# Pneumatic parallel gripper, two jaws

**Who needs it**
Builders of assembly and machine-tending cells, who hold parts from outside or inside on long fingers. Their fingers, adapter plates and switches already exist.

**Performance**
- 12 mm travel per jaw, both in step, full stroke within 0.1 s.
- Filtered air, 3 to 8 bar.
- At 6 bar, measured 50 mm above the jaws: 570 N per jaw opening; closing, hold a 5.4 kg workpiece at friction 0.1 with a safety factor of 2.
- Static load per jaw: 3,200 N vertically; 120 N m about the travel axis, 120 N m about the cross axis, 100 N m about the vertical.
- Jaw play in its guide: 0.03 mm at most.

**Size and mass**
- Closed: 140 x 66 x 70 mm at most (grippers stand in rows). Open: 165 mm long at most.
- 1.6 kg at most.

**Must fit** (mm from the base centre; X is jaw travel, Z up)
- Mounting at X ±41, Y ±22.5: M6 cap screws from above, or M8 from below with 12 mm centring sleeves. Also from either side, at X ±41, Z 30.
- Air: M7 ports in front at X ±30, Z 30; M5 ports in the base at (-45.5, 15.5) and (45.5, -15.5).
- Fingers on top: M6 at X 30.5 and 54.5 with jaws closed, 9 mm sleeves. Fingers on the jaw ends: M5, 13 apart at Z 45, 7 mm sleeves.
- 24 V T-slot cylinder switches, inside the outline.

**Environment and care**
- Dry indoor cell, IP40.
- Guides regreased with the fingers on.

**Making**
- 1,200 a year.
- Precision machine shop. No dies or moulds are made for this product.

## Design

## From the workpiece to a piston force

Holding 5.4 kg at friction 0.1 and a factor of 2 takes 5.4 × 9.81 × 2 ÷ (2 × 0.1) = 530 N per closing jaw. Opening needs 570 N. The load sits 50 mm above the jaws, so it also tips them and adds drag. The structure must carry 8 bar, and all the thrust may land on one jaw when the other misses the part.

## Finding room for the thrust

| Choice | Option | At the brief's limits | Result |
|---|---|---|---|
| Drive | Two round pistons lying parallel to X, side by side, geared together | 570 N ÷ 0.6 MPa = 950 mm², 34.8 mm each; 69.6 mm before any wall, in 66 mm | Out |
| | One upright piston with a wedge | One piston moves both jaws in step | Chosen |
| Piston | Round, same area | 55.6 mm; leaves 5.2 mm of wall at mid-length, where a switch groove is 5.3 mm deep | Out |
| | Oval | 63 x 44 mm; leaves 8 mm of wall in a 60 mm body | Chosen |
| Ramp, from the piston's axis | 30° | Rise of 21.1 mm; 6.5 mm more in the cylinder and again above the wedge, about 76 mm tall | Out |
| | 50° | About 480 N per jaw from this piston, before guide drag | Out |
| | 40° | Rise of 14.6 mm, 63 mm tall | Chosen |

The oval has corners of radius 20 and an area of 2,429 mm². At 6 bar it gives 1,457 N up, which opens the jaws, and 1,389 N down, less the 12 mm rod.

With 50 N of seal drag and friction 0.1 (5.7°), the ramp passes (1,457 - 50) ÷ 2 ÷ tan 45.7° = 686 N to each jaw. Guide drag takes about 100 N more. That leaves about 580 N opening and, worked the same way, 560 N closing. At friction 0.15 these fall to about 495 and 485 N, so grease and surface finish matter.

## Two hooks that push and pull

The wedge carries a slanted T-hook on each side, running in a matching slot in each jaw. The hook's outer face opens the jaw; the two inner faces beside its web close it. The hooks are 12 mm wide and 4.88 mm thick, on 5.4 mm webs.

At 8 bar the closing thrust is 1,852 N. All on one hook, it pulls 1,852 ÷ sin 40° = 2,880 N through a web of 5.4 x 12.1 mm: 44 MPa. The hooks are open to the side, so they can be ground. No wheel reaches into the jaw's 5 mm slot, so that is milled to size before hardening, and 0.12 mm of play allows for distortion.

That play costs each jaw 0.12 ÷ cos 40° = 0.16 mm of travel, so a piston stroke of 12 ÷ tan 40° = 14.3 mm would fall short by as much. The piston therefore moves 14.6 mm. The depth of the cylinder roof, the height of the piston and the stop on the base cover are each held to ±0.03 mm over the coat, which leaves at least 14.51 mm. There is 0.3 mm free above and below the wedge, and under the piston's hub, where the base cover is 1.6 mm thick.

## Guiding a jaw on 49 mm

Each jaw is an inverted T that slides directly in the housing. Its foot runs past the wedge on both sides, so 49 mm stays guided when open. At 120 N m about the cross axis the pressure peaks at about 22 MPa (6M ÷ (width × length²), on 13.4 mm of shoulder).

At 120 N m about the travel axis, one lip takes about 6,000 N over a 20 mm couple. The weakest section is the side wall where the M6 counterbore cuts it: 36 mm of length and 14 mm of thickness give about 70 MPa in bending and tension. The counterbore also leaves only 1.25 mm to the slot's flank. That is the price of a wide foot between the given mounting holes, so the sideways moment needs a test there.

A slot milled within ±0.015 mm per flank can't alone give 0.02 mm of play. The coated slot is lapped and gauged, and jaws ground in 0.01 mm classes are paired with it.

## When only one jaw touches

The rod is then pushed aside with about 1,350 N at 6 bar (1,400 N ÷ tan 46°). A bronze bush guides it from z 26.3 to 37.3, at 11 MPa on average, or 15 MPa at 8 bar. With the jaws open the push passes about 2 mm above the bush, so its upper edge carries more and its wear needs a test. A PTFE strip round the piston is the second bearing. To fit the bush in without height, its boss hangs from the cylinder roof and the piston is a cup that rises round it. The rod seal lies below the bush, which therefore runs in the wedge's grease.

## Air that never crosses the seal

Closing air enters at the roof, 0.1 mm above the highest place of the piston's seal groove. Opening air goes down a 3 mm drilling, through a channel in the base cover and up under the piston. So the seal passes no hole edge, in use or at assembly. Cross drillings at z 17 join both lines to the base ports. Four pressed balls shut the drillings' mouths.

There is no wiring inside. Two magnets in the piston work the switches, which slide up grooves from the base. Notches in the base cover let their leads out.

## Eight pieces cut from stock

| Piece | Material | Process | What it asks of the shape |
|---|---|---|---|
| Housing | Aluminium 6061-T6 | Milled, hard anodised; bore polished, slot lapped | Sleeve seats and threads cut oversize for the coat |
| Jaws (2) | 16MnCr5 | Milled, case hardened, ground, blackened | Guide faces and sleeve seats open to a wheel |
| Wedge with rod | 16MnCr5 | Milled, case hardened, ground | Hooks open to the sides |
| Piston | Aluminium 7075-T6 | Milled, anodised | Rim, grooves and rod seat cut in one holding |
| Rod bush | Phosphor bronze | Turned | Plain ring, chamfered |
| Base cover | Aluminium 6061-T6 | Milled, anodised | Two sides only |
| Top cover | Stainless steel 304, 0.8 mm | Laser cut, countersunk | Flat |

With no dies allowed, nothing carries draft. That 1,200 a year can be made isn't shown: the time for lapping slots and pairing jaws must be worked out. Bought: seals, guide strip, magnets, screws, M5 plugs and 3.5 mm balls.

## Building it, and getting back in

1. Press the balls into the housing; fit the rod seal and then the bush from above.
2. Slide a jaw in from each end and stop it 19 mm out. Lower the wedge: the rod enters its bush first, then the hooks find funnels in the jaws and draw them in.
3. Push the piston up from below onto the rod's flats and fix it with one M6 screw.
4. Fit the base cover with four M4 screws, the top cover with four M3, then the plugs.

The piston's seals are reached through the base cover; for the rod seal, the wedge and the bush must come out. Two plugged holes in front lead grease to the jaws' front flanks when they are closed. Two more at the back lead it to the back flanks, because a gripper mounted by its front face covers the first pair.

## Against the brief

| Target | Verdict |
|---|---|
| 12 mm per jaw, in step | In step by the one wedge; 12 mm not shown: at the shortest stroke, 14.51 × tan 40° - 0.16 = 12.02 mm, but a ramp 0.1° too steep loses 0.04 mm, so its angle needs a tolerance or the piston more stroke |
| Full stroke in 0.1 s | To be tested; 170 mm/s at the piston gives 0.086 s |
| 570 N opening | To be tested; about 580 N, short from a friction of about 0.11; at 0.15 the piston needs about 15% more area |
| 5.4 kg workpiece | To be tested; about 560 N against 530 N, and 4.9 kg at friction 0.15, which the same larger piston would mend |
| 3 to 8 bar | To be tested for leakage; the cylinder wall is 2.7 mm behind the switch grooves and 1.4 mm beside the upright drillings |
| Static jaw loads | To be tested; about 70 MPa in the side wall, and 1.25 mm at the counterbores |
| Play of 0.03 mm | To be tested on each pair; 0.02 mm intended |
| Closed size, 140 x 66 x 70 mm | Met: 125 x 60 x 63 mm |
| Open length, 165 mm | Met: 149.5 mm |
| 1.6 kg | Met: 1.4 kg |
| Mounting, air, finger and switch interfaces | Met in size: mounting at X ±41, Y ±22.5 and Z 30; M7 at X ±30, Z 30; base M5 at (-45.5, 15.5) and (45.5, -15.5); finger M6 at X 30.5 and 54.5, M5 13 apart at Z 45; switch grooves inside the outline; switching to be tested |
| IP40 | To be tested; the widest gap is about 0.95 mm level but 1.0 mm on the slant, against a 1 mm wire, at the top cover's edge with the jaws open, so the jaws' funnels must end sooner |
| Regreasing | To be tested; grease goes in with the fingers on, from the front or the back, but a gripper mounted by one of these faces gets it from the other side only, and it may not reach the far flanks; if not, the jaws need grease grooves |

One hazard stays open: the ramp doesn't lock, so the grip goes with the air and the workpiece can fall. A piloted check valve must hold the pressure outside, and the buyer must be asked whether the cell will have one. The jaws have neither wipers nor an inlet for sealing air, so wet or gritty work is out. A spare jaw must come from the size class of its housing.

design.py (build123d, millimetres) builds the pieces and their assembly, and ends with product, the parts list, where each made piece names the folder of its shop programs. Its other words: bodies: what moves as one, the first standing still; joins: how the copies of a body hold; joints: a tree, each at 0 in the pose drawn; flexible: thin and springy; stops: copies that meet at the end of a range; loops: pins that close a linkage; order: each copy with the way it comes from, and how far; show: about six seconds of the product at work; stands: false if it is held, hung or bolted down; mounted: what a wall, door or bench holds; along: threaded on before the wire is fixed; yearly: how many are made in a year; spec: the ratings, loads, sizes and flows of such a product; aside: pushed off its place meanwhile; drives: what moves each axis; tools: tool points with their payload; tolerances: datums, sizes and fits that matter, by piece.

FILE: design.py
"""Pneumatic parallel gripper, size 50: an oval piston drives two T-slot jaws through a wedge with two hooks."""
from collections import namedtuple
from math import cos, pi, radians, sin, tan

from build123d import *


Thread = namedtuple("Thread", "d pitch length drilled")  # length and drilled depth count from the face
Seat = namedtuple("Seat", "d depth")
ON_BASE = (Align.CENTER, Align.CENTER, Align.MIN)
DRILL_POINT = 140
LEAD = 0.3  # lead-in of seats and spigots
SEAL_LEAD_ANGLE = 30  # lead-in of what a seal passes
SEAL_LEAD_SLOPE = tan(radians(SEAL_LEAD_ANGLE))
HARD_COAT = 0.03  # the housing's anodic coat; half of it grows outward, so a bore or slot closes by this much
TAP_OVERSIZE = 0.1  # on the pitch diameter of the housing's taps; the coat closes their threads to 6H

# Housing, outside
LENGTH, WIDTH, HEIGHT = 125, 60, 62
CORNER_LENGTH, CORNER_R, TOP_EDGE = 117.5, 1.2, 0.4
LOWER_LENGTH, LOWER_HEIGHT, LOWER_EDGE, STEP_R = 100, 26, 0.3, 1
RELIEF, RELIEF_Z = 0.25, 36.5  # the sides step in, so that a side mounting can't pinch the guide
RECESS_LENGTH, RECESS_DEPTH = 69, 4.2

# Mounting: M6 cap screws from above or, on small washers, across; M8 from below; seats 12 H7 for centring sleeves ZBH-12
MOUNT_X, MOUNT_Y = 41, 22.5
MOUNT_BORE = Seat(11, 24)
MOUNT_THREAD = Thread(8, 1.25, 19, HEIGHT - MOUNT_BORE.depth + 1)
MOUNT_SEAT = Seat(12 + HARD_COAT, 2.6)  # bored 12.030 to 12.048, which the coat closes to 12 H7
MOUNTS = [(i * MOUNT_X, j * MOUNT_Y) for i, j in ((1, 1), (-1, 1), (-1, -1), (1, -1))]
BASE_SEATS = MOUNTS[::2]
CROSS_D, CROSS_Z, CROSS_LEAD = 8.5, 30, 0.15

# Sensor grooves for standard T-slot cylinder switches
GROOVE_X, GROOVE_TOP = 5, 41
GROOVE_MOUTH, GROOVE_WIDTH, GROOVE_LIP, GROOVE_DEPTH = 5.3, 6.5, 1.2, 5.3
GROOVE_END = GROOVE_TOP - GROOVE_MOUTH / 2

# Guide: the foot bears on its sole, shoulders and sides; the neck, which is thin beside the hook, runs clear
SLOT_Z, SLOT_WIDTH, SLOT_HEIGHT, SLOT_NECK = 37.5, 31.5, 15, 15.8
GUIDE_PLAY = 0.02 + HARD_COAT  # the coated slot is lapped straight and gauged; jaws are ground in classes 0.01 apart and paired with it to 0.02
SLOT_BAND, LAPPED_RA = 0.015, 0.4  # plus or minus on each flank, and from floor to shoulders
LIP_EDGE = 0.5  # clears the root of the jaw's neck

# Jaw: x counts from the gripper's centre when closed, z from the sole
JAW_TRAVEL, JAW_TOP = 12, 63
JAW_Z = SLOT_Z + GUIDE_PLAY / 2
JAW_HEIGHT = JAW_TOP - JAW_Z
JAW_IN, JAW_OUT = 0.5, LENGTH / 2  # inner end
FOOT_WIDTH, FOOT_HEIGHT, FOOT_EDGE = SLOT_WIDTH - GUIDE_PLAY, SLOT_HEIGHT - GUIDE_PLAY, 0.6
NECK_WIDTH, NECK_EDGE, ROOT_R = 15.5, 0.2, 0.5
JAW_STEP_X, JAW_STEP = 20.5, 1.3  # the inner end passes under the top cover
FINGER_XS, FINGER_SEAT, FINGER_THREAD = (30.5, 54.5), Seat(9, 2.1), Thread(6, 1, 11, 13.5)  # seats 9 H7 for sleeves ZBH-9
END_Y, END_SEAT, END_THREAD = 6.5, Seat(7, 1.6), Thread(5, 0.8, 10, 12.5)  # seats 7 H7 for sleeves ZBH-7

# Cylinder: 2,429 mm2 give 1,457 N up and 1,389 N down at 6 bar; its wall is polished to Ra 0.4 after the coat
BORE_LENGTH, BORE_WIDTH, BORE_R, BORE_LEAD = 63, 44, 20, 0.8
RAMP_ANGLE = 40  # from the piston's axis; at friction 0.1 each jaw gives about 580 N opening and 560 N closing, 50 mm above its top
RATIO = tan(radians(RAMP_ANGLE))
STROKE, STOP_BAND = 14.6, 0.03  # covers the hooks' play, and plus or minus the band on the roof, the piston's height and the base cover's stop
JAW_REACH = round(STROKE * RATIO + 0.005, 2)  # rounded up; the hooks' play takes 0.16 of it
PISTON_Z, PISTON_HEIGHT = 7.7, 9
ROOF_Z = PISTON_Z + PISTON_HEIGHT + STROKE
ROOF_RING, ROOF_CHANNEL = Seat(43.4, 0.7), Seat(10, 1.7)  # lead air over the piston when it lies on the roof
ROOF_CHANNEL_X, ROOF_CHANNEL_Y = -25, 7.5

# Rod, its bush and its seal. The bush lies above the seal, in the wedge's grease
ROD_SIZE, ROD_PLAY, ROD_LEAD, ROD_HOLE = 12, 0.05, 0.7, 12.5
ROD_D = ROD_SIZE - ROD_PLAY
ROD_FLATS, ROD_FLAT_LENGTH = 10.8, 1.5  # clock the piston; they run out 0.8 short of the seal's lips
ROD_THREAD = Thread(6, 1, 11, 14)
ROD_RING_BORE, ROD_RING_CORD, ROD_RING_SEAT = 6, 1, Seat(8.4, 0.8)
BUSH_LENGTH, BUSH_SUNK, BUSH_PRESS = 11, 0.2, 0.04  # the anodic coat adds 0.03 to the press
BUSH_BORE = ROD_SIZE + 0.03  # as turned; the press closes it to the rod's size
BUSH_SEAT, BUSH_ACCESS = Seat(18, BUSH_LENGTH + BUSH_SUNK), 19  # the bush goes in from above, between the lips of the slot
BUSH_Z = SLOT_Z - BUSH_SEAT.depth
ROD_SEAL_ROOM, ROD_SEAL_HEIGHT, ROD_SEAL_LIP = Seat(16, 2.7), 2.5, 0.2
BOSS_D, BOSS_FLOOR = 23, 1
BOSS_Z = BUSH_Z - ROD_SEAL_ROOM.depth - BOSS_FLOOR

# Piston, a cup that rises round the boss: z counts from the underside that stops on the base cover
PISTON_GAP, END_GAP = 0.3, 0.3
HUB_D, HUB_HEIGHT = 30, 5.4
PISTON_RECESS = Seat(BOSS_D + 1, ROOF_Z - BOSS_Z + END_GAP)
ROD_SEAT_DEPTH, ROD_SEAT_R = PISTON_RECESS.depth + ROD_FLAT_LENGTH, 3.4
PISTON_HOLE, PISTON_SCREW_HEAD, PISTON_SCREW_LENGTH = 6.4, 2.24 * ROD_THREAD.d, 12  # head of ISO 10642
PISTON_SEAL_SECTION, PISTON_SEAL_LOBE = 2.62, 0.55  # X-ring of the AS568-136 size
PISTON_GLAND, PISTON_GROOVE, PISTON_SEAL_Z = 2.35, 3, 5.9  # 10% squeeze, 8% once it is stretched on
STRIP_WIDTH, STRIP_THICKNESS, STRIP_PLAY, STRIP_JOINT = 2.4, 1.55, 0.05, 2  # guide strip for an ISO 10766 groove
STRIP_GLAND, STRIP_GROOVE, STRIP_Z = STRIP_THICKNESS + STRIP_PLAY, 2.5, 2.25
MAGNET_D, MAGNET_HEIGHT, MAGNET_Y, MAGNET_POCKET = 5, 4, 16, Seat(5.1, 4.2)
ROD_END_Z = PISTON_Z + PISTON_HEIGHT - ROD_SEAT_DEPTH

# Wedge: z counts from the head's underside, the hook's section from the core's slanted face
WEDGE_Z = SLOT_Z + END_GAP
WEDGE_LENGTH, WEDGE_WIDTH, WEDGE_HEIGHT, CORE_TOP = 52, 14, 9.3, 14  # the length blunts the hooks' tips, which leads them in
WEB_WIDTH, WEB_GAP, WEB_HEIGHT, HOOK_WIDTH, HOOK_THICKNESS = 5.4, 0.5, 5, 12, 5
HOOK_PLAY = 0.12  # a ground hook in a slot that is milled to size and then hardened, which takes up to 0.05
HOOK_UNDER, HOOK_OVER = WEB_HEIGHT + HOOK_PLAY / 2, WEB_HEIGHT + HOOK_THICKNESS - HOOK_PLAY / 2
HOOK_LEAD, HOOK_SIDE_GAP, CORE_GAP, FORK_WIDTH = 0.6, 0.2, 0.6, 16
WEB_SLOT, HOOK_SLOT = WEB_WIDTH + 2 * WEB_GAP, HOOK_WIDTH + 2 * HOOK_SIDE_GAP  # the slot's roots are sharp, as the T-slot cutter leaves them
FUNNEL_SIDE, FUNNEL_END, FUNNEL_DEPTH, FUNNEL_R = 0.5, 1, 0.8, 1  # lead-in round the upper mouth of the jaw's slot
ROD_LENGTH = WEDGE_Z - ROD_END_Z
JAW_RAMP_Z = WEDGE_Z + WEDGE_HEIGHT - JAW_Z

# Air: the left port closes, the right port opens; ports M7 x 1 and M5 for push-in fittings
# Closing air enters at the roof and opening air through the base cover, so the piston's seal never crosses a hole.
PORT_X, PORT_Z, PORT_THREAD = 30, 30, Thread(7, 1, 7.5, 10)
AIR_D, AIR_Y = 3, 15.5
CLOSE_WAY = Seat(AIR_D, WIDTH / 2 - ROOF_CHANNEL_Y)  # to the roof's channel, from the port and from the back past the riser
OPEN_WAY = Seat(AIR_D, WIDTH / 2 - AIR_Y + 0.5)  # from the port to its riser, which is open to the base cover
RISERS, RISER = [(-PORT_X, AIR_Y), (PORT_X, -AIR_Y)], Seat(AIR_D, ROOF_Z - RECESS_DEPTH + 2)
LINK_Z, LINK = 17, Seat(AIR_D, LOWER_LENGTH / 2 - PORT_X + 0.5)  # joins base port and riser, within a deburring tool's reach of both mouths
BASE_PORT_X = 45.5  # ports for supply through an adapter plate
BASE_PORTS, BASE_RISER = [(-BASE_PORT_X, AIR_Y), (BASE_PORT_X, -AIR_Y)], Seat(AIR_D, LINK_Z + 1)
BALL_D, BALL_DEPTH, BALL_SEAT = 3.5, 2, Seat(3.46, 2.85)  # pressed balls shut the drillings' mouths
PLUG_THREAD, PLUG_LENGTH, PLUG_SUNK = Thread(5, 0.8, 6.5, 9), 5, 0.1
PLUG_X, PLUG_Z = 5.5, 47.2  # grease holes
PLUG_WAY = Seat(AIR_D, (WIDTH - SLOT_WIDTH) / 2 + 0.5)

# Base cover: z counts from its outer face, which stands clear of the mounting face
BASE_Z, BASE_LENGTH, BASE_EDGE = 0.4, 68.4, 0.3
BASE_THICKNESS, BASE_HEIGHT = RECESS_DEPTH - BASE_Z, PISTON_Z - BASE_Z
NOTCH_WIDTH, NOTCH_DEPTH, NOTCH_R = 20.4, GROOVE_DEPTH, 2.5  # way in for the switches, and out for their leads
SPIGOT_GAP, STOP_WIDTH, DISH_DEPTH = 0.1, 5, 1  # the piston stops on the spigot's rim
HUB_POCKET = Seat(HUB_D + 1, HUB_HEIGHT + END_GAP)
CHANNEL_WIDTH, CHANNEL_Z, CHANNEL_ANGLE, CHANNEL_RUN = 3, 1.6, 36, (0.7, 10.5)  # from under the riser into the dish
CHANNEL_ENDS = [(PORT_X - run * cos(radians(CHANNEL_ANGLE)), run * sin(radians(CHANNEL_ANGLE)) - AIR_Y) for run in CHANNEL_RUN]
BASE_CORD, BASE_SEAL_OFFSET, BASE_GROOVE_WIDTH, BASE_GROOVE_DEPTH = 1.2, 1.1, 1.5, 0.9
LOBE_R, LOBE_ANGLE = 3.5, 16  # the seal swings out round each riser
BASE_SCREW_X, BASE_SCREW_Y, BASE_HOLE, BASE_SINK = 27.5, 23.8, 4.5, 9.2
BASE_SCREW_HEAD, BASE_SCREW_LENGTH, BASE_THREAD = 8.96, 12, Thread(4, 0.7, 10, 12.5)
BASE_SCREWS = [(i * BASE_SCREW_X, j * BASE_SCREW_Y) for i, j in ((1, 1), (-1, 1), (-1, -1), (1, -1))]

# Top cover
COVER_SIZE, COVER_R, COVER_THICKNESS = 40.2, 6, 0.8
COVER_SCREW_XY, COVER_HOLE, COVER_SINK = 15, 5.2, 6.4
COVER_SCREW_HEAD, COVER_SCREW_LENGTH, COVER_THREAD = 6, 6, Thread(3, 0.5, 6.5, 7.5)
COVER_HEAD_ROOM = 5.2  # countersink in the housing, clear of the head
COVER_SCREWS = [(i * COVER_SCREW_XY, j * COVER_SCREW_XY) for i, j in ((1, 1), (-1, 1), (-1, -1), (1, -1))]


def facing(point, normal):
    """A place on a face, with z pointing out of the metal."""
    return Plane(point, z_dir=normal).location


UP, DOWN, FRONT, BACK, LEFT, RIGHT = (0, 0, 1), (0, 0, -1), (0, -1, 0), (0, 1, 0), (-1, 0, 0), (1, 0, 0)
SIDE_PLUG_PLACES = [facing((x, s * (WIDTH / 2 - RELIEF), PLUG_Z), (0, s, 0)) for s in (-1, 1) for x in (-PLUG_X, PLUG_X)]
BASE_PORT_PLACES = [facing((x, y, 0), DOWN) for x, y in BASE_PORTS]
RISER_PLACES = [facing((x, y, RECESS_DEPTH), DOWN) for x, y in RISERS]
LINK_PLACES = [facing((-LOWER_LENGTH / 2, AIR_Y, LINK_Z), LEFT), facing((LOWER_LENGTH / 2, -AIR_Y, LINK_Z), RIGHT)]
BACK_WAY_PLACE = facing((-PORT_X, WIDTH / 2, ROOF_Z), BACK)
BALL_PLACES = [RISER_PLACES[0], BACK_WAY_PLACE, *LINK_PLACES]


def tapped(thread):
    """The steps of a tapped hole: the thread, then its core hole."""
    return Seat(thread.d, thread.length), Seat(round(thread.d - thread.pitch, 1), thread.drilled)


def stepped_hole(*steps, lead=0.0, flat=0):
    """A hole down from z = 0, widest step first. The first `flat` steps have flat floors, the others end in the drill's point."""
    slope = tan(radians(90 - DRILL_POINT / 2))
    radii = [step.d / 2 for step in steps] + [0]
    points = [(0, 0), (radii[0] + lead, 0)] + ([(radii[0], -lead)] if lead else [])
    for k, step in enumerate(steps):
        cone = 0 if k < flat else (radii[k] - radii[k + 1]) * slope
        points += [(radii[k], -step.depth), (radii[k + 1], -step.depth - cone)]
    with BuildPart(mode=Mode.PRIVATE) as hole:
        with BuildSketch(Plane.XZ):
            Polygon(*points, align=None)
        revolve(axis=Axis.Z)
    return hole.part


def cut_holes(places, *steps, **form):
    """Cuts a stepped hole at each place of the part being built."""
    hole = stepped_hole(*steps, **form)
    with Locations(*places):
        add(hole, mode=Mode.SUBTRACT)


def oval(grow=0.0):
    """The bore's outline, grown all round."""
    with BuildSketch(mode=Mode.PRIVATE) as plan:
        RectangleRounded(BORE_LENGTH + 2 * grow, BORE_WIDTH + 2 * grow, BORE_R + grow)
    return plan.sketch


def cover_seal_plan(grow=0.0):
    """The middle line of the cover's seal, grown all round: it takes in the bore and the mouths of both risers."""
    x, y, r = (size + BASE_SEAL_OFFSET + grow for size in (BORE_LENGTH / 2, BORE_WIDTH / 2, BORE_R))
    bend = x - r + r * tan(radians(LOBE_ANGLE / 2))
    half = [(bend, -y, r), (x, (x - bend) * tan(radians(LOBE_ANGLE)) - y, LOBE_R + grow), (x, y, r)]
    corners = [((s * u, s * v, 0), radius) for s in (1, -1) for u, v, radius in half]
    with BuildSketch(mode=Mode.PRIVATE) as plan:
        Polygon(*[point for point, _ in corners], align=None)
        for point, radius in corners:
            fillet(plan.vertices().sort_by_distance(point)[0], radius)
    return plan.sketch


def rod_seat_plan():
    """The piston's seat for the rod's end and its two flats."""
    with BuildSketch(mode=Mode.PRIVATE) as plan:
        RectangleRounded(ROD_SIZE, ROD_FLATS + ROD_PLAY, ROD_SEAT_R)
    return plan.sketch


def upper_plan(width=WIDTH):
    """The upper block from above, with its curved ends."""
    x, y = CORNER_LENGTH / 2, WIDTH / 2
    with BuildSketch(mode=Mode.PRIVATE) as plan:
        with BuildLine():
            for s in (1, -1):
                ThreePointArc((s * x, -s * y), (s * LENGTH / 2, 0), (s * x, s * y))
                Line((s * x, s * y), (-s * x, s * y))
        make_face()
        Rectangle(2 * LENGTH, width, mode=Mode.INTERSECT)
        fillet(plan.vertices(), CORNER_R)
    return plan.sketch


def lower_plan():
    with BuildSketch(mode=Mode.PRIVATE) as plan:
        Rectangle(LOWER_LENGTH, WIDTH)
        chamfer(plan.vertices(), LOWER_EDGE)
    return plan.sketch


def base_cover_plan():
    with BuildSketch(mode=Mode.PRIVATE) as plan:
        Rectangle(BASE_LENGTH, WIDTH)
        with GridLocations(0, WIDTH, 1, 2):
            RectangleRounded(NOTCH_WIDTH, 2 * NOTCH_DEPTH, NOTCH_R, mode=Mode.SUBTRACT)
        rows = plan.vertices().group_by(Axis.Y)
        chamfer(rows[0] + rows[-1], BASE_EDGE)
    return plan.sketch


def top_cover_plan():
    with BuildSketch(mode=Mode.PRIVATE) as plan:
        RectangleRounded(COVER_SIZE, COVER_SIZE, COVER_R)
    return plan.sketch


RAMP_WAY = Vector(sin(radians(RAMP_ANGLE)), 0, -cos(radians(RAMP_ANGLE)))


def ramp_section(z):
    """The plane across the right hook, through the top edge of the wedge's core at height z; its y points out of the ramp."""
    return Plane((CORE_TOP / 2, 0, z), x_dir=BACK, z_dir=RAMP_WAY)


def ramp_x(out, down):
    """The x of a slanted face that lies `out` from the core's, at `down` under the top of the wedge."""
    return CORE_TOP / 2 + out / cos(radians(RAMP_ANGLE)) + down * RATIO


def hook_profile(stock=0.0):
    """The right hook from the side, with its blunt tip and a lead-in at every corner; stock lies on both working faces."""
    tip, under, over = WEDGE_LENGTH / 2, HOOK_UNDER - stock, HOOK_OVER + stock
    with BuildSketch(mode=Mode.PRIVATE) as profile:
        Polygon((ramp_x(under, WEDGE_HEIGHT), 0), (tip, 0), (tip, (ramp_x(over, WEDGE_HEIGHT) - tip) / RATIO),
                (ramp_x(over, 0), WEDGE_HEIGHT), (ramp_x(under, 0), WEDGE_HEIGHT), align=None)
        chamfer(profile.vertices(), HOOK_LEAD + stock / 2)
    return profile.sketch


def funnel_plan(grow=0.0):
    """The rim of the lead-in on the jaw's step; it is open toward the inner end."""
    end = ramp_x(WEB_HEIGHT + HOOK_THICKNESS, JAW_RAMP_Z - JAW_HEIGHT + JAW_STEP) + FUNNEL_END
    with BuildSketch(mode=Mode.PRIVATE) as plan:
        RectangleRounded(2 * (end + grow), HOOK_SLOT + 2 * (FUNNEL_SIDE + grow), FUNNEL_R + grow)
    return plan.sketch


def band(width, low, high):
    """A rectangle about the y axis of the sketch being built."""
    with Locations((0, (low + high) / 2)):
        Rectangle(width, high - low)


def make_housing():
    lower, upper, relieved, bore = lower_plan(), upper_plan(), upper_plan(WIDTH - 2 * RELIEF), oval()
    mouth = oval(BORE_LEAD * SEAL_LEAD_SLOPE)
    with BuildPart() as housing:
        # Stepped block
        extrude(lower, LOWER_HEIGHT)
        extrude(Pos(Z=LOWER_HEIGHT) * upper, RELIEF_Z - LOWER_HEIGHT)
        extrude(Pos(Z=RELIEF_Z) * relieved, HEIGHT - RELIEF_Z)
        chamfer(housing.faces().sort_by(Axis.Z)[-1].edges(), TOP_EDGE)
        with BuildSketch(Plane.XZ):
            band(LOWER_LENGTH + 2 * STEP_R, LOWER_HEIGHT - STEP_R, LOWER_HEIGHT)
            with Locations(*[(s * (LOWER_LENGTH / 2 + STEP_R), LOWER_HEIGHT - STEP_R) for s in (1, -1)]):
                Circle(STEP_R, mode=Mode.SUBTRACT)
        extrude(amount=WIDTH / 2, both=True)
        with BuildSketch(Plane.YZ):
            Polygon((WIDTH / 2, RELIEF_Z - RELIEF), (WIDTH / 2, RELIEF_Z), (WIDTH / 2 - RELIEF, RELIEF_Z), align=None)
            mirror(about=Plane.YZ)
        extrude(amount=LENGTH, both=True, mode=Mode.SUBTRACT)
        Box(RECESS_LENGTH, WIDTH, RECESS_DEPTH, align=ON_BASE, mode=Mode.SUBTRACT)

        # T-slot
        with BuildSketch(Plane.YZ) as slot:
            band(SLOT_WIDTH, SLOT_Z, SLOT_Z + SLOT_HEIGHT)
            band(SLOT_NECK, SLOT_Z, HEIGHT)
            chamfer(slot.vertices().group_by(Axis.Y)[-2].sort_by(Axis.X)[1:3], LIP_EDGE)
        extrude(amount=LENGTH, both=True, mode=Mode.SUBTRACT)
        with Locations((0, 0, SLOT_Z)):
            Cylinder(BUSH_ACCESS / 2, HEIGHT - SLOT_Z, align=ON_BASE, mode=Mode.SUBTRACT)

        # Oval bore, with an air ring in its roof and a boss for the rod's bush and seal
        extrude(bore, ROOF_Z, mode=Mode.SUBTRACT)
        extrude(Pos(Z=RECESS_DEPTH) * mouth, BORE_LEAD, taper=SEAL_LEAD_ANGLE, mode=Mode.SUBTRACT)
        with Locations((0, 0, ROOF_Z)):
            Cylinder(ROOF_RING.d / 2, ROOF_RING.depth, align=ON_BASE, mode=Mode.SUBTRACT)
        with BuildSketch(Plane.XY.offset(ROOF_Z)):
            with Locations((ROOF_CHANNEL_X, 0)):
                SlotCenterToCenter(2 * ROOF_CHANNEL_Y, ROOF_CHANNEL.d, rotation=90)
        extrude(amount=ROOF_CHANNEL.depth, mode=Mode.SUBTRACT)
        with Locations((0, 0, BOSS_Z)):
            Cylinder(BOSS_D / 2, ROOF_Z + ROOF_RING.depth - BOSS_Z, align=ON_BASE)
        cut_holes([(0, 0, SLOT_Z)], BUSH_SEAT, Seat(ROD_HOLE, SLOT_Z - BOSS_Z), lead=LEAD, flat=2)
        cut_holes([(0, 0, BUSH_Z)], ROD_SEAL_ROOM, lead=LEAD, flat=1)

        # Sensor grooves
        for side in (1, -1):
            for width, start in ((GROOVE_MOUTH, 0), (GROOVE_WIDTH, GROOVE_LIP)):
                with BuildSketch(Plane.XZ.offset(side * (WIDTH / 2 - start))):
                    with GridLocations(2 * GROOVE_X, 0, 2, 1):
                        SlotCenterToCenter(2 * GROOVE_END, width, rotation=90)
                extrude(amount=side * (start - GROOVE_DEPTH), mode=Mode.SUBTRACT)

        # Mounting holes
        cut_holes([(x, y, HEIGHT) for x, y in MOUNTS], MOUNT_BORE, lead=LEAD, flat=1)
        cut_holes([facing((x, y, 0), DOWN) for x, y in MOUNTS], *tapped(MOUNT_THREAD))
        cut_holes([facing((x, y, 0), DOWN) for x, y in BASE_SEATS], MOUNT_SEAT, lead=LEAD, flat=1)
        sides = [facing((x, s * WIDTH / 2, CROSS_Z), (0, s, 0)) for x in (-MOUNT_X, MOUNT_X) for s in (1, -1)]
        cut_holes(sides, MOUNT_SEAT, lead=CROSS_LEAD, flat=1)
        cut_holes([side * Pos(Z=-MOUNT_SEAT.depth) for side in sides], Seat(CROSS_D, WIDTH / 2 - MOUNT_SEAT.depth), lead=LEAD, flat=1)

        # Cover screws
        cut_holes([(x, y, HEIGHT) for x, y in COVER_SCREWS], *tapped(COVER_THREAD), lead=(COVER_HEAD_ROOM - COVER_THREAD.d) / 2)
        cut_holes([facing((x, y, RECESS_DEPTH), DOWN) for x, y in BASE_SCREWS], *tapped(BASE_THREAD))

        # Ports
        for x, way in ((-PORT_X, CLOSE_WAY), (PORT_X, OPEN_WAY)):
            cut_holes([facing((x, -WIDTH / 2, PORT_Z), FRONT)], *tapped(PORT_THREAD), flat=2)
            cut_holes([facing((x, -WIDTH / 2, ROOF_Z), FRONT)], way)
        for place, way in zip(BALL_PLACES, (RISER, CLOSE_WAY, LINK, LINK)):
            cut_holes([place], BALL_SEAT, way)
        cut_holes(RISER_PLACES[1:], RISER)
        cut_holes(BASE_PORT_PLACES, *tapped(PLUG_THREAD), BASE_RISER)
        cut_holes(SIDE_PLUG_PLACES, *tapped(PLUG_THREAD), PLUG_WAY)
    return housing.part


def jaw_section():
    with BuildSketch(mode=Mode.PRIVATE) as section:
        band(FOOT_WIDTH, 0, FOOT_HEIGHT)
        chamfer(section.vertices(), FOOT_EDGE)
        band(NECK_WIDTH, FOOT_HEIGHT, JAW_HEIGHT)
        fillet(section.vertices().group_by(Axis.Y)[-2].sort_by(Axis.X)[1:3], ROOT_R)
    return section.sketch


def make_jaw():
    section, funnel = jaw_section(), funnel_plan()
    with BuildPart() as jaw:
        # Inverted T with a lead-in at the inner end, stepped down under the top cover
        extrude(Plane.YZ.offset(JAW_IN) * section, JAW_OUT - JAW_IN)
        chamfer(jaw.faces().sort_by(Axis.X)[0].edges(), LEAD)
        with Locations((0, 0, JAW_HEIGHT - JAW_STEP)):
            Box(2 * JAW_STEP_X, FOOT_WIDTH, JAW_STEP, align=ON_BASE, mode=Mode.SUBTRACT)
        chamfer(jaw.faces().sort_by(Axis.Z)[-1].edges(), NECK_EDGE)

        # Slanted T-slot for the hook, at the bottom of a fork that passes the wedge's core
        with BuildSketch(ramp_section(JAW_RAMP_Z)):
            band(FORK_WIDTH, -JAW_HEIGHT, CORE_GAP)
            band(WEB_SLOT, 0, WEB_HEIGHT)
            band(HOOK_SLOT, WEB_HEIGHT, WEB_HEIGHT + HOOK_THICKNESS)
        extrude(amount=2 * JAW_HEIGHT, both=True, mode=Mode.SUBTRACT)
        extrude(Pos(Z=JAW_HEIGHT - JAW_STEP) * funnel, -FUNNEL_DEPTH, taper=45, mode=Mode.SUBTRACT)

        # Finger fixings
        cut_holes([(x, 0, JAW_HEIGHT) for x in FINGER_XS], FINGER_SEAT, *tapped(FINGER_THREAD), lead=NECK_EDGE, flat=1)
        cut_holes([facing((JAW_OUT, y, FOOT_HEIGHT / 2), RIGHT) for y in (-END_Y, END_Y)], END_SEAT, *tapped(END_THREAD), lead=NECK_EDGE, flat=1)
    return jaw.part


def make_wedge():
    profile = hook_profile()
    with BuildPart() as wedge:
        # Hook, chamfered all round
        extrude(Plane.XZ * profile, HOOK_WIDTH / 2, both=True)
        chamfer(wedge.faces().filter_by(Axis.Y).edges(), LEAD)

        # Core and web, with round roots, cut square above and below
        with BuildSketch(ramp_section(WEDGE_HEIGHT)):
            band(WEDGE_WIDTH, -WEDGE_LENGTH / 2, 0)
            band(WEB_WIDTH + 2 * ROOT_R, 0, HOOK_UNDER + ROOT_R)
            with Locations(*[(s * (WEB_WIDTH + WEDGE_WIDTH) / 2, HOOK_UNDER / 2) for s in (1, -1)]):
                RectangleRounded(WEDGE_WIDTH, HOOK_UNDER, ROOT_R, mode=Mode.SUBTRACT)
        extrude(amount=WEDGE_LENGTH / 2, both=True)
        Box(WEDGE_LENGTH, 2 * WEDGE_WIDTH, WEDGE_HEIGHT, align=(Align.MIN, Align.CENTER, Align.MIN), mode=Mode.INTERSECT)
        mirror(about=Plane.YZ)

        # Rod, with a seat for the O-ring in its end
        with BuildSketch(Plane.XZ):
            Polygon((0, 0), (0, -ROD_LENGTH), (ROD_D / 2 - ROD_LEAD * SEAL_LEAD_SLOPE, -ROD_LENGTH), (ROD_D / 2, ROD_LEAD - ROD_LENGTH), (ROD_D / 2, 0), align=None)
        revolve(axis=Axis.Z)
        fillet(wedge.edges().filter_by(GeomType.CIRCLE).filter_by(Plane.XY).sort_by(Axis.Z)[-1], ROOT_R)
        cut_holes([facing((0, 0, -ROD_LENGTH), DOWN)], ROD_RING_SEAT, *tapped(ROD_THREAD), flat=1)

        # Two flats, which run out at a slope that the rod seal passes
        with BuildSketch(Plane.YZ):
            with Locations((ROD_FLATS / 2, -ROD_LENGTH)):
                Polygon((0, 0), (1, 0), (1, ROD_FLAT_LENGTH + 1 / SEAL_LEAD_SLOPE), (0, ROD_FLAT_LENGTH), align=None)
            mirror(about=Plane.YZ)
        extrude(amount=ROD_D / 2, both=True, mode=Mode.SUBTRACT)
    return wedge.part


def make_piston():
    rim, seat = oval(-PISTON_GAP), rod_seat_plan()
    seal_groove, strip_groove = oval() - oval(-PISTON_GLAND), oval() - oval(-STRIP_GLAND)
    with BuildPart() as piston:
        # Rim, with grooves for the seal and the guide strip
        extrude(rim, PISTON_HEIGHT)
        chamfer(piston.edges().filter_by(Plane.XY), LEAD)
        extrude(Pos(Z=PISTON_SEAL_Z) * seal_groove, PISTON_GROOVE / 2, both=True, mode=Mode.SUBTRACT)
        extrude(Pos(Z=STRIP_Z) * strip_groove, STRIP_GROOVE / 2, both=True, mode=Mode.SUBTRACT)

        # Cup, with the rod's seat in its floor
        with Locations((0, 0, -HUB_HEIGHT)):
            Cylinder(HUB_D / 2, HUB_HEIGHT, align=ON_BASE)
        chamfer(piston.edges().sort_by(Axis.Z)[0], LEAD)
        cut_holes([(0, 0, PISTON_HEIGHT)], PISTON_RECESS, lead=LEAD, flat=1)
        extrude(Pos(Z=PISTON_HEIGHT - ROD_SEAT_DEPTH) * seat, ROD_FLAT_LENGTH, mode=Mode.SUBTRACT)
        chamfer(piston.edges(Select.LAST).group_by(Axis.Z)[-1], LEAD)
        cut_holes([facing((0, 0, -HUB_HEIGHT), DOWN)], Seat(PISTON_HOLE, HUB_HEIGHT), lead=(PISTON_SCREW_HEAD - PISTON_HOLE) / 2, flat=1)
        cut_holes([(0, y, PISTON_HEIGHT) for y in (-MAGNET_Y, MAGNET_Y)], MAGNET_POCKET, lead=LEAD, flat=1)
    return piston.part


def make_rod_bush():
    with BuildPart() as bush:
        Cylinder((BUSH_SEAT.d + BUSH_PRESS) / 2, BUSH_LENGTH, align=ON_BASE)
        Hole(BUSH_BORE / 2)
        chamfer(bush.edges().filter_by(GeomType.CIRCLE), LEAD)
    return bush.part


def make_base_cover():
    plan, spigot, dish = base_cover_plan(), oval(-SPIGOT_GAP), oval(-STOP_WIDTH)
    groove = cover_seal_plan(BASE_GROOVE_WIDTH / 2) - cover_seal_plan(-BASE_GROOVE_WIDTH / 2)
    outer, inner = (Vector(end) for end in CHANNEL_ENDS)
    with BuildPart() as cover:
        extrude(plan, BASE_THICKNESS)
        chamfer(cover.faces().sort_by(Axis.Z)[-1].edges(), BASE_EDGE)
        extrude(spigot, BASE_HEIGHT)
        chamfer(cover.faces().sort_by(Axis.Z)[-1].edges(), LEAD)
        extrude(Pos(Z=BASE_THICKNESS) * groove, -BASE_GROOVE_DEPTH, mode=Mode.SUBTRACT)

        # Room for the piston's hub, and a dish that spreads the air under it; with two channels the cover fits either way round
        cut_holes([(0, 0, BASE_HEIGHT)], HUB_POCKET, flat=1)
        extrude(Pos(Z=BASE_HEIGHT) * dish, -DISH_DEPTH, mode=Mode.SUBTRACT)
        with BuildSketch(Plane.XY.offset(CHANNEL_Z)):
            for s in (1, -1):
                SlotCenterPoint((outer + inner) * s / 2, outer * s, CHANNEL_WIDTH)
        extrude(amount=BASE_HEIGHT, mode=Mode.SUBTRACT)
        cut_holes([facing((x, y, 0), DOWN) for x, y in BASE_SCREWS], Seat(BASE_HOLE, BASE_THICKNESS), lead=(BASE_SINK - BASE_HOLE) / 2, flat=1)
    return cover.part


def make_top_cover():
    plan = top_cover_plan()
    with BuildPart() as cover:
        extrude(plan, COVER_THICKNESS)
        with Locations(*[(x, y, COVER_THICKNESS) for x, y in COVER_SCREWS]):
            CounterSinkHole(COVER_HOLE / 2, COVER_SINK / 2, counter_sink_angle=90)
    return cover.part


# Bought parts


def make_piston_seal():
    """X-ring, drawn free, laid along its groove: two lips run on the bore, with grease between them."""
    path, lobes = oval(-PISTON_GLAND / 2).wire(), PISTON_SEAL_SECTION - 2 * PISTON_SEAL_LOBE
    with BuildPart() as ring:
        with BuildSketch(Plane(path @ 0, x_dir=UP, z_dir=path % 0)):
            Rectangle(lobes + PISTON_SEAL_LOBE, lobes + PISTON_SEAL_LOBE)
            with GridLocations(lobes, lobes, 2, 2):
                Circle(PISTON_SEAL_LOBE)
        sweep(path=path)
    return ring.part


def make_guide_strip():
    """Cut to length and laid round the piston, with its joint on a long side, which carries no load."""
    plan = oval(-STRIP_PLAY) - oval(-STRIP_GLAND)
    with BuildPart() as strip:
        extrude(plan, STRIP_WIDTH / 2, both=True)
        with Locations((0, BORE_WIDTH / 2, 0)):
            Box(STRIP_JOINT, 4 * STRIP_GLAND, STRIP_GROOVE, mode=Mode.SUBTRACT)
    return strip.part


def make_cover_seal():
    path = cover_seal_plan().wire()
    with BuildPart() as ring:
        with BuildSketch(Plane(path @ 0, x_dir=UP, z_dir=path % 0)):
            Circle(BASE_CORD / 2)
        sweep(path=path)
    return ring.part


def make_rod_end_seal():
    with BuildPart() as ring:
        Torus((ROD_RING_BORE + ROD_RING_CORD) / 2, ROD_RING_CORD / 2)
    return ring.part


def make_rod_seal():
    """U-ring, its lips down and drawn free."""
    inner, outer, lip, height = ROD_SIZE / 2, ROD_SEAL_ROOM.d / 2, ROD_SEAL_LIP, ROD_SEAL_HEIGHT
    middle, heel, edge, hollow = (inner + outer) / 2, 0.05, 0.5, 1.2
    with BuildPart() as seal:
        with BuildSketch(Plane.XZ):
            Polygon((inner + heel, height), (inner - lip, edge), (inner + heel, 0), (middle - edge, 0), (middle, hollow),
                    (middle + edge, 0), (outer - heel, 0), (outer + lip, edge), (outer - heel, height), align=None)
        revolve(axis=Axis.Z)
    return seal.part


def make_magnet():
    with BuildPart() as magnet:
        Cylinder(MAGNET_D / 2, MAGNET_HEIGHT, align=ON_BASE)
        chamfer(magnet.edges().filter_by(GeomType.CIRCLE), 0.15)
    return magnet.part


def make_ball():
    with BuildPart() as ball:
        Sphere(BALL_D / 2)
    return ball.part


def cut_socket(z, across_flats, depth):
    """Cuts a hexagon socket down from z in the part being built."""
    with BuildSketch(Plane.XY.offset(z), mode=Mode.PRIVATE) as socket:
        RegularPolygon(across_flats / 2, 6, major_radius=False)
    extrude(socket.sketch, -depth, mode=Mode.SUBTRACT)


def make_cover_screw():
    shank, head, rim = COVER_THREAD.d / 2, COVER_SCREW_HEAD / 2, (COVER_SINK - COVER_SCREW_HEAD) / 2
    socket_r, lobe_r, socket_depth = 1.3, 0.42, 1.3
    with BuildPart() as screw:
        with BuildSketch(Plane.XZ):
            Polygon((0, 0), (0, -COVER_SCREW_LENGTH), (shank, -COVER_SCREW_LENGTH), (shank, shank - head - rim), (head, -rim), (head - rim / 2, 0), align=None)
        revolve(axis=Axis.Z)
        chamfer(screw.edges().sort_by(Axis.Z)[0], LEAD)
        with BuildSketch() as socket:
            Circle(socket_r)
            with PolarLocations(socket_r + 0.1, 6, start_angle=15):
                Circle(lobe_r, mode=Mode.SUBTRACT)
            fillet(socket.vertices(), 0.2)
        extrude(amount=-socket_depth, mode=Mode.SUBTRACT)
    return screw.part


def countersunk_screw(d, head, length, across_flats, socket_depth):
    with BuildPart() as screw:
        with BuildSketch(Plane.XZ):
            Polygon((0, 0), (0, -length), (d / 2, -length), (d / 2, (d - head) / 2), (head / 2, 0), align=None)
        revolve(axis=Axis.Z)
        chamfer(screw.edges().sort_by(Axis.Z)[0], d / 10)
        cut_socket(0, across_flats, socket_depth)
    return screw.part


def make_base_screw():
    return countersunk_screw(BASE_THREAD.d, BASE_SCREW_HEAD, BASE_SCREW_LENGTH, across_flats=2.5, socket_depth=1.8)


def make_piston_screw():
    return countersunk_screw(ROD_THREAD.d, PISTON_SCREW_HEAD, PISTON_SCREW_LENGTH, across_flats=4, socket_depth=2.6)


def make_plug():
    with BuildPart() as plug:
        with Locations((0, 0, -PLUG_LENGTH)):
            Cylinder(PLUG_THREAD.d / 2, PLUG_LENGTH, align=ON_BASE)
        chamfer(plug.edges().sort_by(Axis.Z)[0], 0.6)
        chamfer(plug.edges().sort_by(Axis.Z)[-1], 0.35)
        cut_socket(0, across_flats=2.5, depth=2)
    return plug.part


if __name__ == "__main__":
    jaw, magnet, ball, plug = make_jaw(), make_magnet(), make_ball(), make_plug()
    cover_screw, base_screw = make_cover_screw(), make_base_screw()
    assembly = Compound(children=[
        Location() * make_housing(),  # Housing-1
        Location((0, 0, JAW_Z)) * jaw,  # Jaw-1
        Location((0, 0, JAW_Z), (0, 0, 180)) * jaw,  # Jaw-2
        Location((0, 0, WEDGE_Z)) * make_wedge(),  # Wedge-1
        Location((0, 0, PISTON_Z)) * make_piston(),  # Piston-1
        Location((0, 0, PISTON_Z + PISTON_SEAL_Z)) * make_piston_seal(),  # Piston seal-1
        Location((0, 0, PISTON_Z + STRIP_Z)) * make_guide_strip(),  # Guide strip-1
        Location((0, 0, ROD_END_Z + ROD_RING_SEAT.depth / 2)) * make_rod_end_seal(),  # Rod end seal-1
        facing((0, 0, PISTON_Z - HUB_HEIGHT), DOWN) * make_piston_screw(),  # Piston screw-1
        *[Location((0, y, PISTON_Z + PISTON_HEIGHT - MAGNET_POCKET.depth)) * magnet for y in (-MAGNET_Y, MAGNET_Y)],  # Magnet
        Location((0, 0, BUSH_Z)) * make_rod_bush(),  # Rod bush-1
        Location((0, 0, BUSH_Z - ROD_SEAL_HEIGHT)) * make_rod_seal(),  # Rod seal-1
        Location((0, 0, BASE_Z)) * make_base_cover(),  # Base cover-1
        Location((0, 0, RECESS_DEPTH - BASE_GROOVE_DEPTH / 2)) * make_cover_seal(),  # Cover seal-1
        *[facing((x, y, BASE_Z + (BASE_SINK - BASE_SCREW_HEAD) / 2), DOWN) * base_screw for x, y in BASE_SCREWS],  # Base screw
        Location((0, 0, HEIGHT)) * make_top_cover(),  # Top cover-1
        *[Location((x, y, HEIGHT + COVER_THICKNESS)) * cover_screw for x, y in COVER_SCREWS],  # Cover screw
        *[place * Location((0, 0, -PLUG_SUNK)) * plug for place in SIDE_PLUG_PLACES + BASE_PORT_PLACES],  # Plug
        *[place * Location((0, 0, -BALL_DEPTH)) * ball for place in BALL_PLACES],  # Ball
    ])


def copies(piece, count):
    return [f"{piece}-{k + 1}" for k in range(count)]


HOOK_AT = ramp_section(WEDGE_Z + WEDGE_HEIGHT).from_local_coords((0, WEB_HEIGHT + HOOK_THICKNESS / 2, WEDGE_HEIGHT))
HOOK_ENTRY = 19  # how far out the jaws stand when the hooks enter them; they may be 1 off either way
FINGER_X = sum(FINGER_XS) / 2
BORE_AREA = BORE_LENGTH * BORE_WIDTH - (4 - pi) * BORE_R ** 2
THRUST, PEAK_THRUST = 0.6 * BORE_AREA, 0.8 * BORE_AREA  # N, opening at 6 and 8 bar

product = {
    "name": "Pneumatic parallel gripper, size 50",
    "yearly": 1200,
    "pieces": {
        "Housing": {"folder": "housing", "material": "aluminium 6061-T6", "finish": "anodised aluminium"},
        "Jaw": {"folder": "jaw", "material": "case-hardening steel 16MnCr5", "finish": "blackened steel"},
        "Wedge": {"folder": "wedge", "material": "case-hardening steel 16MnCr5", "finish": "steel"},
        "Piston": {"folder": "piston", "material": "aluminium 7075-T6", "finish": "anodised aluminium"},
        "Rod bush": {"folder": "rod_bush", "material": "phosphor bronze", "finish": "bronze"},
        "Base cover": {"folder": "base_cover", "material": "aluminium 6061-T6", "finish": "anodised aluminium"},
        "Top cover": {"folder": "top_cover", "material": "stainless steel 304", "finish": "stainless steel"},
        "Piston seal": {"bought": "X-ring four-lip piston seal 50.47 x 2.62 NBR 70", "material": "rubber NBR", "finish": "black rubber"},
        "Guide strip": {"bought": "piston guide strip 2.5 x 1.55, carbon-filled PTFE, cut to 172", "material": "PTFE", "finish": "dark grey plastic", "flexible": True},
        "Cover seal": {"bought": "O-ring 60 x 1.2 NBR 70", "material": "rubber NBR", "finish": "black rubber"},
        "Rod end seal": {"bought": "ORING 6x1", "material": "rubber NBR"},
        "Rod seal": {"bought": "pneumatic rod lip seal 12 x 16 x 2.5 NBR", "material": "rubber NBR", "finish": "black rubber"},
        "Magnet": {"bought": "MAGNET 5x4"},
        "Piston screw": {"bought": "ISO10642 M6x12"},
        "Cover screw": {"bought": "countersunk screw M3x6 A2, DIN 7991 head with six-lobe socket", "material": "stainless steel 304", "finish": "stainless steel", "grams": 0.4,
                        "threads": [{"male": True, "d": COVER_THREAD.d, "pitch": COVER_THREAD.pitch, "from": [0, 0, (COVER_THREAD.d - COVER_SINK) / 2], "to": [0, 0, -COVER_SCREW_LENGTH]}]},
        "Base screw": {"bought": "ISO10642 M4x12"},
        "Plug": {"bought": "ISO4026 M5x5", "finish": "stainless steel"},
        "Ball": {"bought": "BALL 3.5"},
    },
    "bodies": {
        "housing": ["Housing-1"],
        "piston": ["Wedge-1", "Piston-1", "Piston seal-1", "Guide strip-1", "Rod end seal-1", "Piston screw-1", *copies("Magnet", 2)],
        "right jaw": ["Jaw-1"],
        "left jaw": ["Jaw-2"],
    },
    "joins": [["Rod bush-1", "Housing-1", "press"],
              *[[ball, "Housing-1", "press"] for ball in copies("Ball", 4)],
              *[[magnet, "Piston-1", "glue"] for magnet in copies("Magnet", 2)],
              ["Piston screw-1", "Wedge-1", "glue"],
              *[[screw, "Housing-1", "glue"] for screw in copies("Base screw", 4) + copies("Cover screw", 4) + copies("Plug", 6)]],
    "joints": [
        {"name": "stroke", "type": "slide", "on": "housing", "moves": "piston", "at": [0, 0, ROOF_Z], "axis": UP, "range": [0, STROKE]},
        {"name": "right jaw", "type": "slide", "on": "housing", "moves": "right jaw", "at": [FINGER_X, 0, SLOT_Z + SLOT_HEIGHT / 2], "axis": RIGHT, "range": [0, JAW_REACH]},
        {"name": "left jaw", "type": "slide", "on": "housing", "moves": "left jaw", "at": [-FINGER_X, 0, SLOT_Z + SLOT_HEIGHT / 2], "axis": LEFT, "range": [0, JAW_REACH]},
    ],
    "loops": [{"between": [body, "piston"], "type": "slot", "at": [s * HOOK_AT.X, 0, HOOK_AT.Z], "axis": BACK, "along": [s * RAMP_WAY.X, 0, RAMP_WAY.Z]}
              for body, s in (("right jaw", 1), ("left jaw", -1))],
    "stops": [{"joint": "stroke", "at": 0, "between": ["Piston-1", "Base cover-1"]},
              {"joint": "stroke", "at": STROKE, "between": ["Piston-1", "Housing-1"]}],
    # Supply: air at 3 to 8 bar from a 5/2 valve outside; rated at 6 bar, peak at 8. There are no electrics inside.
    "drives": [{"joint": "stroke", "by": ["Housing-1", "Piston-1"], "rated": THRUST, "peak": PEAK_THRUST, "speed": 170, "brake": False}],
    "tools": [{"on": "Jaw-1", "at": [FINGER_X, 0, JAW_TOP], "payload_kg": 2.7},
              {"on": "Jaw-2", "at": [-FINGER_X, 0, JAW_TOP], "payload_kg": 2.7}],  # a workpiece of 5.4 kg between the two
    # The slot's flanks count from datum B, the bush seat, which is bored in the set-up that finishes them both with one cutter
    "tolerances": {"Housing": {
        "general": "ISO 2768-mK",
        "datums": [[RECESS_LENGTH / 4, (BORE_WIDTH + WIDTH) / 4, RECESS_DEPTH], [BUSH_SEAT.d / 2, 0, BUSH_Z + BUSH_LENGTH / 2], [FINGER_X, WIDTH / 2 - RELIEF, PLUG_Z]],
        "features": [*[{"at": [FINGER_X, s * SLOT_WIDTH / 2, SLOT_Z + SLOT_HEIGHT / 2], "place": SLOT_BAND, "ra": LAPPED_RA} for s in (1, -1)],
                     {"at": [(ROOF_RING.d + BORE_LENGTH) / 4, 0, ROOF_Z], "place": STOP_BAND, "ra": 1.6}]}},  # the roof, which stops the piston, counts from datum A
    "order": [
        {"put": ["Housing-1"]},
        {"put": ["Ball-1"], "from": DOWN, "travel": 10},
        {"put": ["Ball-2"], "from": BACK, "travel": 10},
        {"put": ["Ball-3"], "from": LEFT, "travel": 20},
        {"put": ["Ball-4"], "from": RIGHT, "travel": 20},
        # Seals and bore get cylinder grease; bush, T-slot, jaws and hooks get high-pressure grease
        {"put": ["Rod seal-1"], "from": UP, "travel": 45},
        {"put": ["Rod bush-1"], "from": UP, "travel": 45},
        {"put": ["Jaw-1"], "from": RIGHT, "travel": 70},
        {"put": ["Jaw-2"], "from": LEFT, "travel": 70},
        # The rod is 7 mm into its bush before the hooks reach the jaws.
        # The jaws stand aside only until the hooks enter them; the wedge then draws them in as it goes down
        {"put": ["Wedge-1"], "from": UP, "travel": 60, "aside": {"Jaw-1": [HOOK_ENTRY, 0, 0], "Jaw-2": [-HOOK_ENTRY, 0, 0]}},
        {"put": ["Rod end seal-1"], "from": DOWN, "travel": 15},
        {"group": "piston", "steps": [
            {"put": ["Piston-1"]},
            {"put": copies("Magnet", 2), "from": UP, "travel": 10},
            {"put": ["Piston seal-1"], "from": UP, "travel": 10},  # stretched over the rim into its groove
            {"put": ["Guide strip-1"], "from": DOWN, "travel": 12}]},  # spread at its joint to pass the rim
        {"put": ["@piston"], "from": DOWN, "travel": 25},
        {"put": ["Piston screw-1"], "from": DOWN, "travel": 25},  # 9 N m
        {"group": "base", "steps": [{"put": ["Base cover-1"]}, {"put": ["Cover seal-1"], "from": UP, "travel": 10}]},
        {"put": ["@base"], "from": DOWN, "travel": 15},
        {"put": copies("Base screw", 4), "from": DOWN, "travel": 20},  # 2.5 N m, crosswise
        {"put": ["Top cover-1"], "from": UP, "travel": 10},
        {"put": copies("Cover screw", 4), "from": UP, "travel": 15},  # 0.5 N m
        {"put": ["Plug-1", "Plug-2"], "from": FRONT, "travel": 10},
        {"put": ["Plug-3", "Plug-4"], "from": BACK, "travel": 10},
        {"put": ["Plug-5", "Plug-6"], "from": DOWN, "travel": 10},
    ],
    "show": [{"move": {"stroke": STROKE}, "seconds": 1.5}, {"move": {"stroke": STROKE / 3}, "seconds": 1.5},
             {"move": {"stroke": STROKE}, "seconds": 1.5}, {"move": {"stroke": 0}, "seconds": 1.5}],
    "stands": False,
    "mounted": ["Housing-1"],
    "spec": {
        "size": [LENGTH, WIDTH, JAW_TOP],
        "grams": 1400,
        "mates": [["Housing-1", "M8"], ["Housing-1", "M7"], ["Jaw-1", "M6"], ["Jaw-2", "M6"]],
        "work": [{"drive": "stroke", "by": "fluid", "out": out, "travel": JAW_TRAVEL, "newtons": 570, "rated": THRUST / 2}  # each jaw takes half
                 for out in ("right jaw", "left jaw")],
        "loads": [{"in": "Housing-1", "bar": 8},
                  {"on": "Jaw-1", "newtons": 3200, "way": UP, "at": [FINGER_X, 0, JAW_TOP]},
                  {"on": "Jaw-2", "newtons": 3200, "way": DOWN, "at": [-FINGER_X, 0, JAW_TOP]},
                  {"on": "Jaw-1", "newtons": 800, "way": BACK, "at": [FINGER_X, 0, SLOT_Z + SLOT_HEIGHT / 2 + 150]},
                  {"on": "Jaw-1", "newtons": 800, "way": RIGHT, "at": [FINGER_X, 0, SLOT_Z + SLOT_HEIGHT / 2 + 150]},
                  {"on": "Jaw-1", "newtons": 800, "way": RIGHT, "at": [FINGER_X, 125, JAW_TOP]}],
        # Each flow ends in its chamber and leaves by the port that it came in at
        "flows": [{"of": "air", "bar": 8, "bore": 2, "in": [PORT_X, 1 - WIDTH / 2, PORT_Z], "out": [*CHANNEL_ENDS[1], PISTON_Z - 2 * DISH_DEPTH]},
                  {"of": "air", "bar": 8, "bore": 2, "in": [-PORT_X, 1 - WIDTH / 2, PORT_Z], "out": [ROOF_CHANNEL_X, 0, BOSS_Z]}],
    },
}
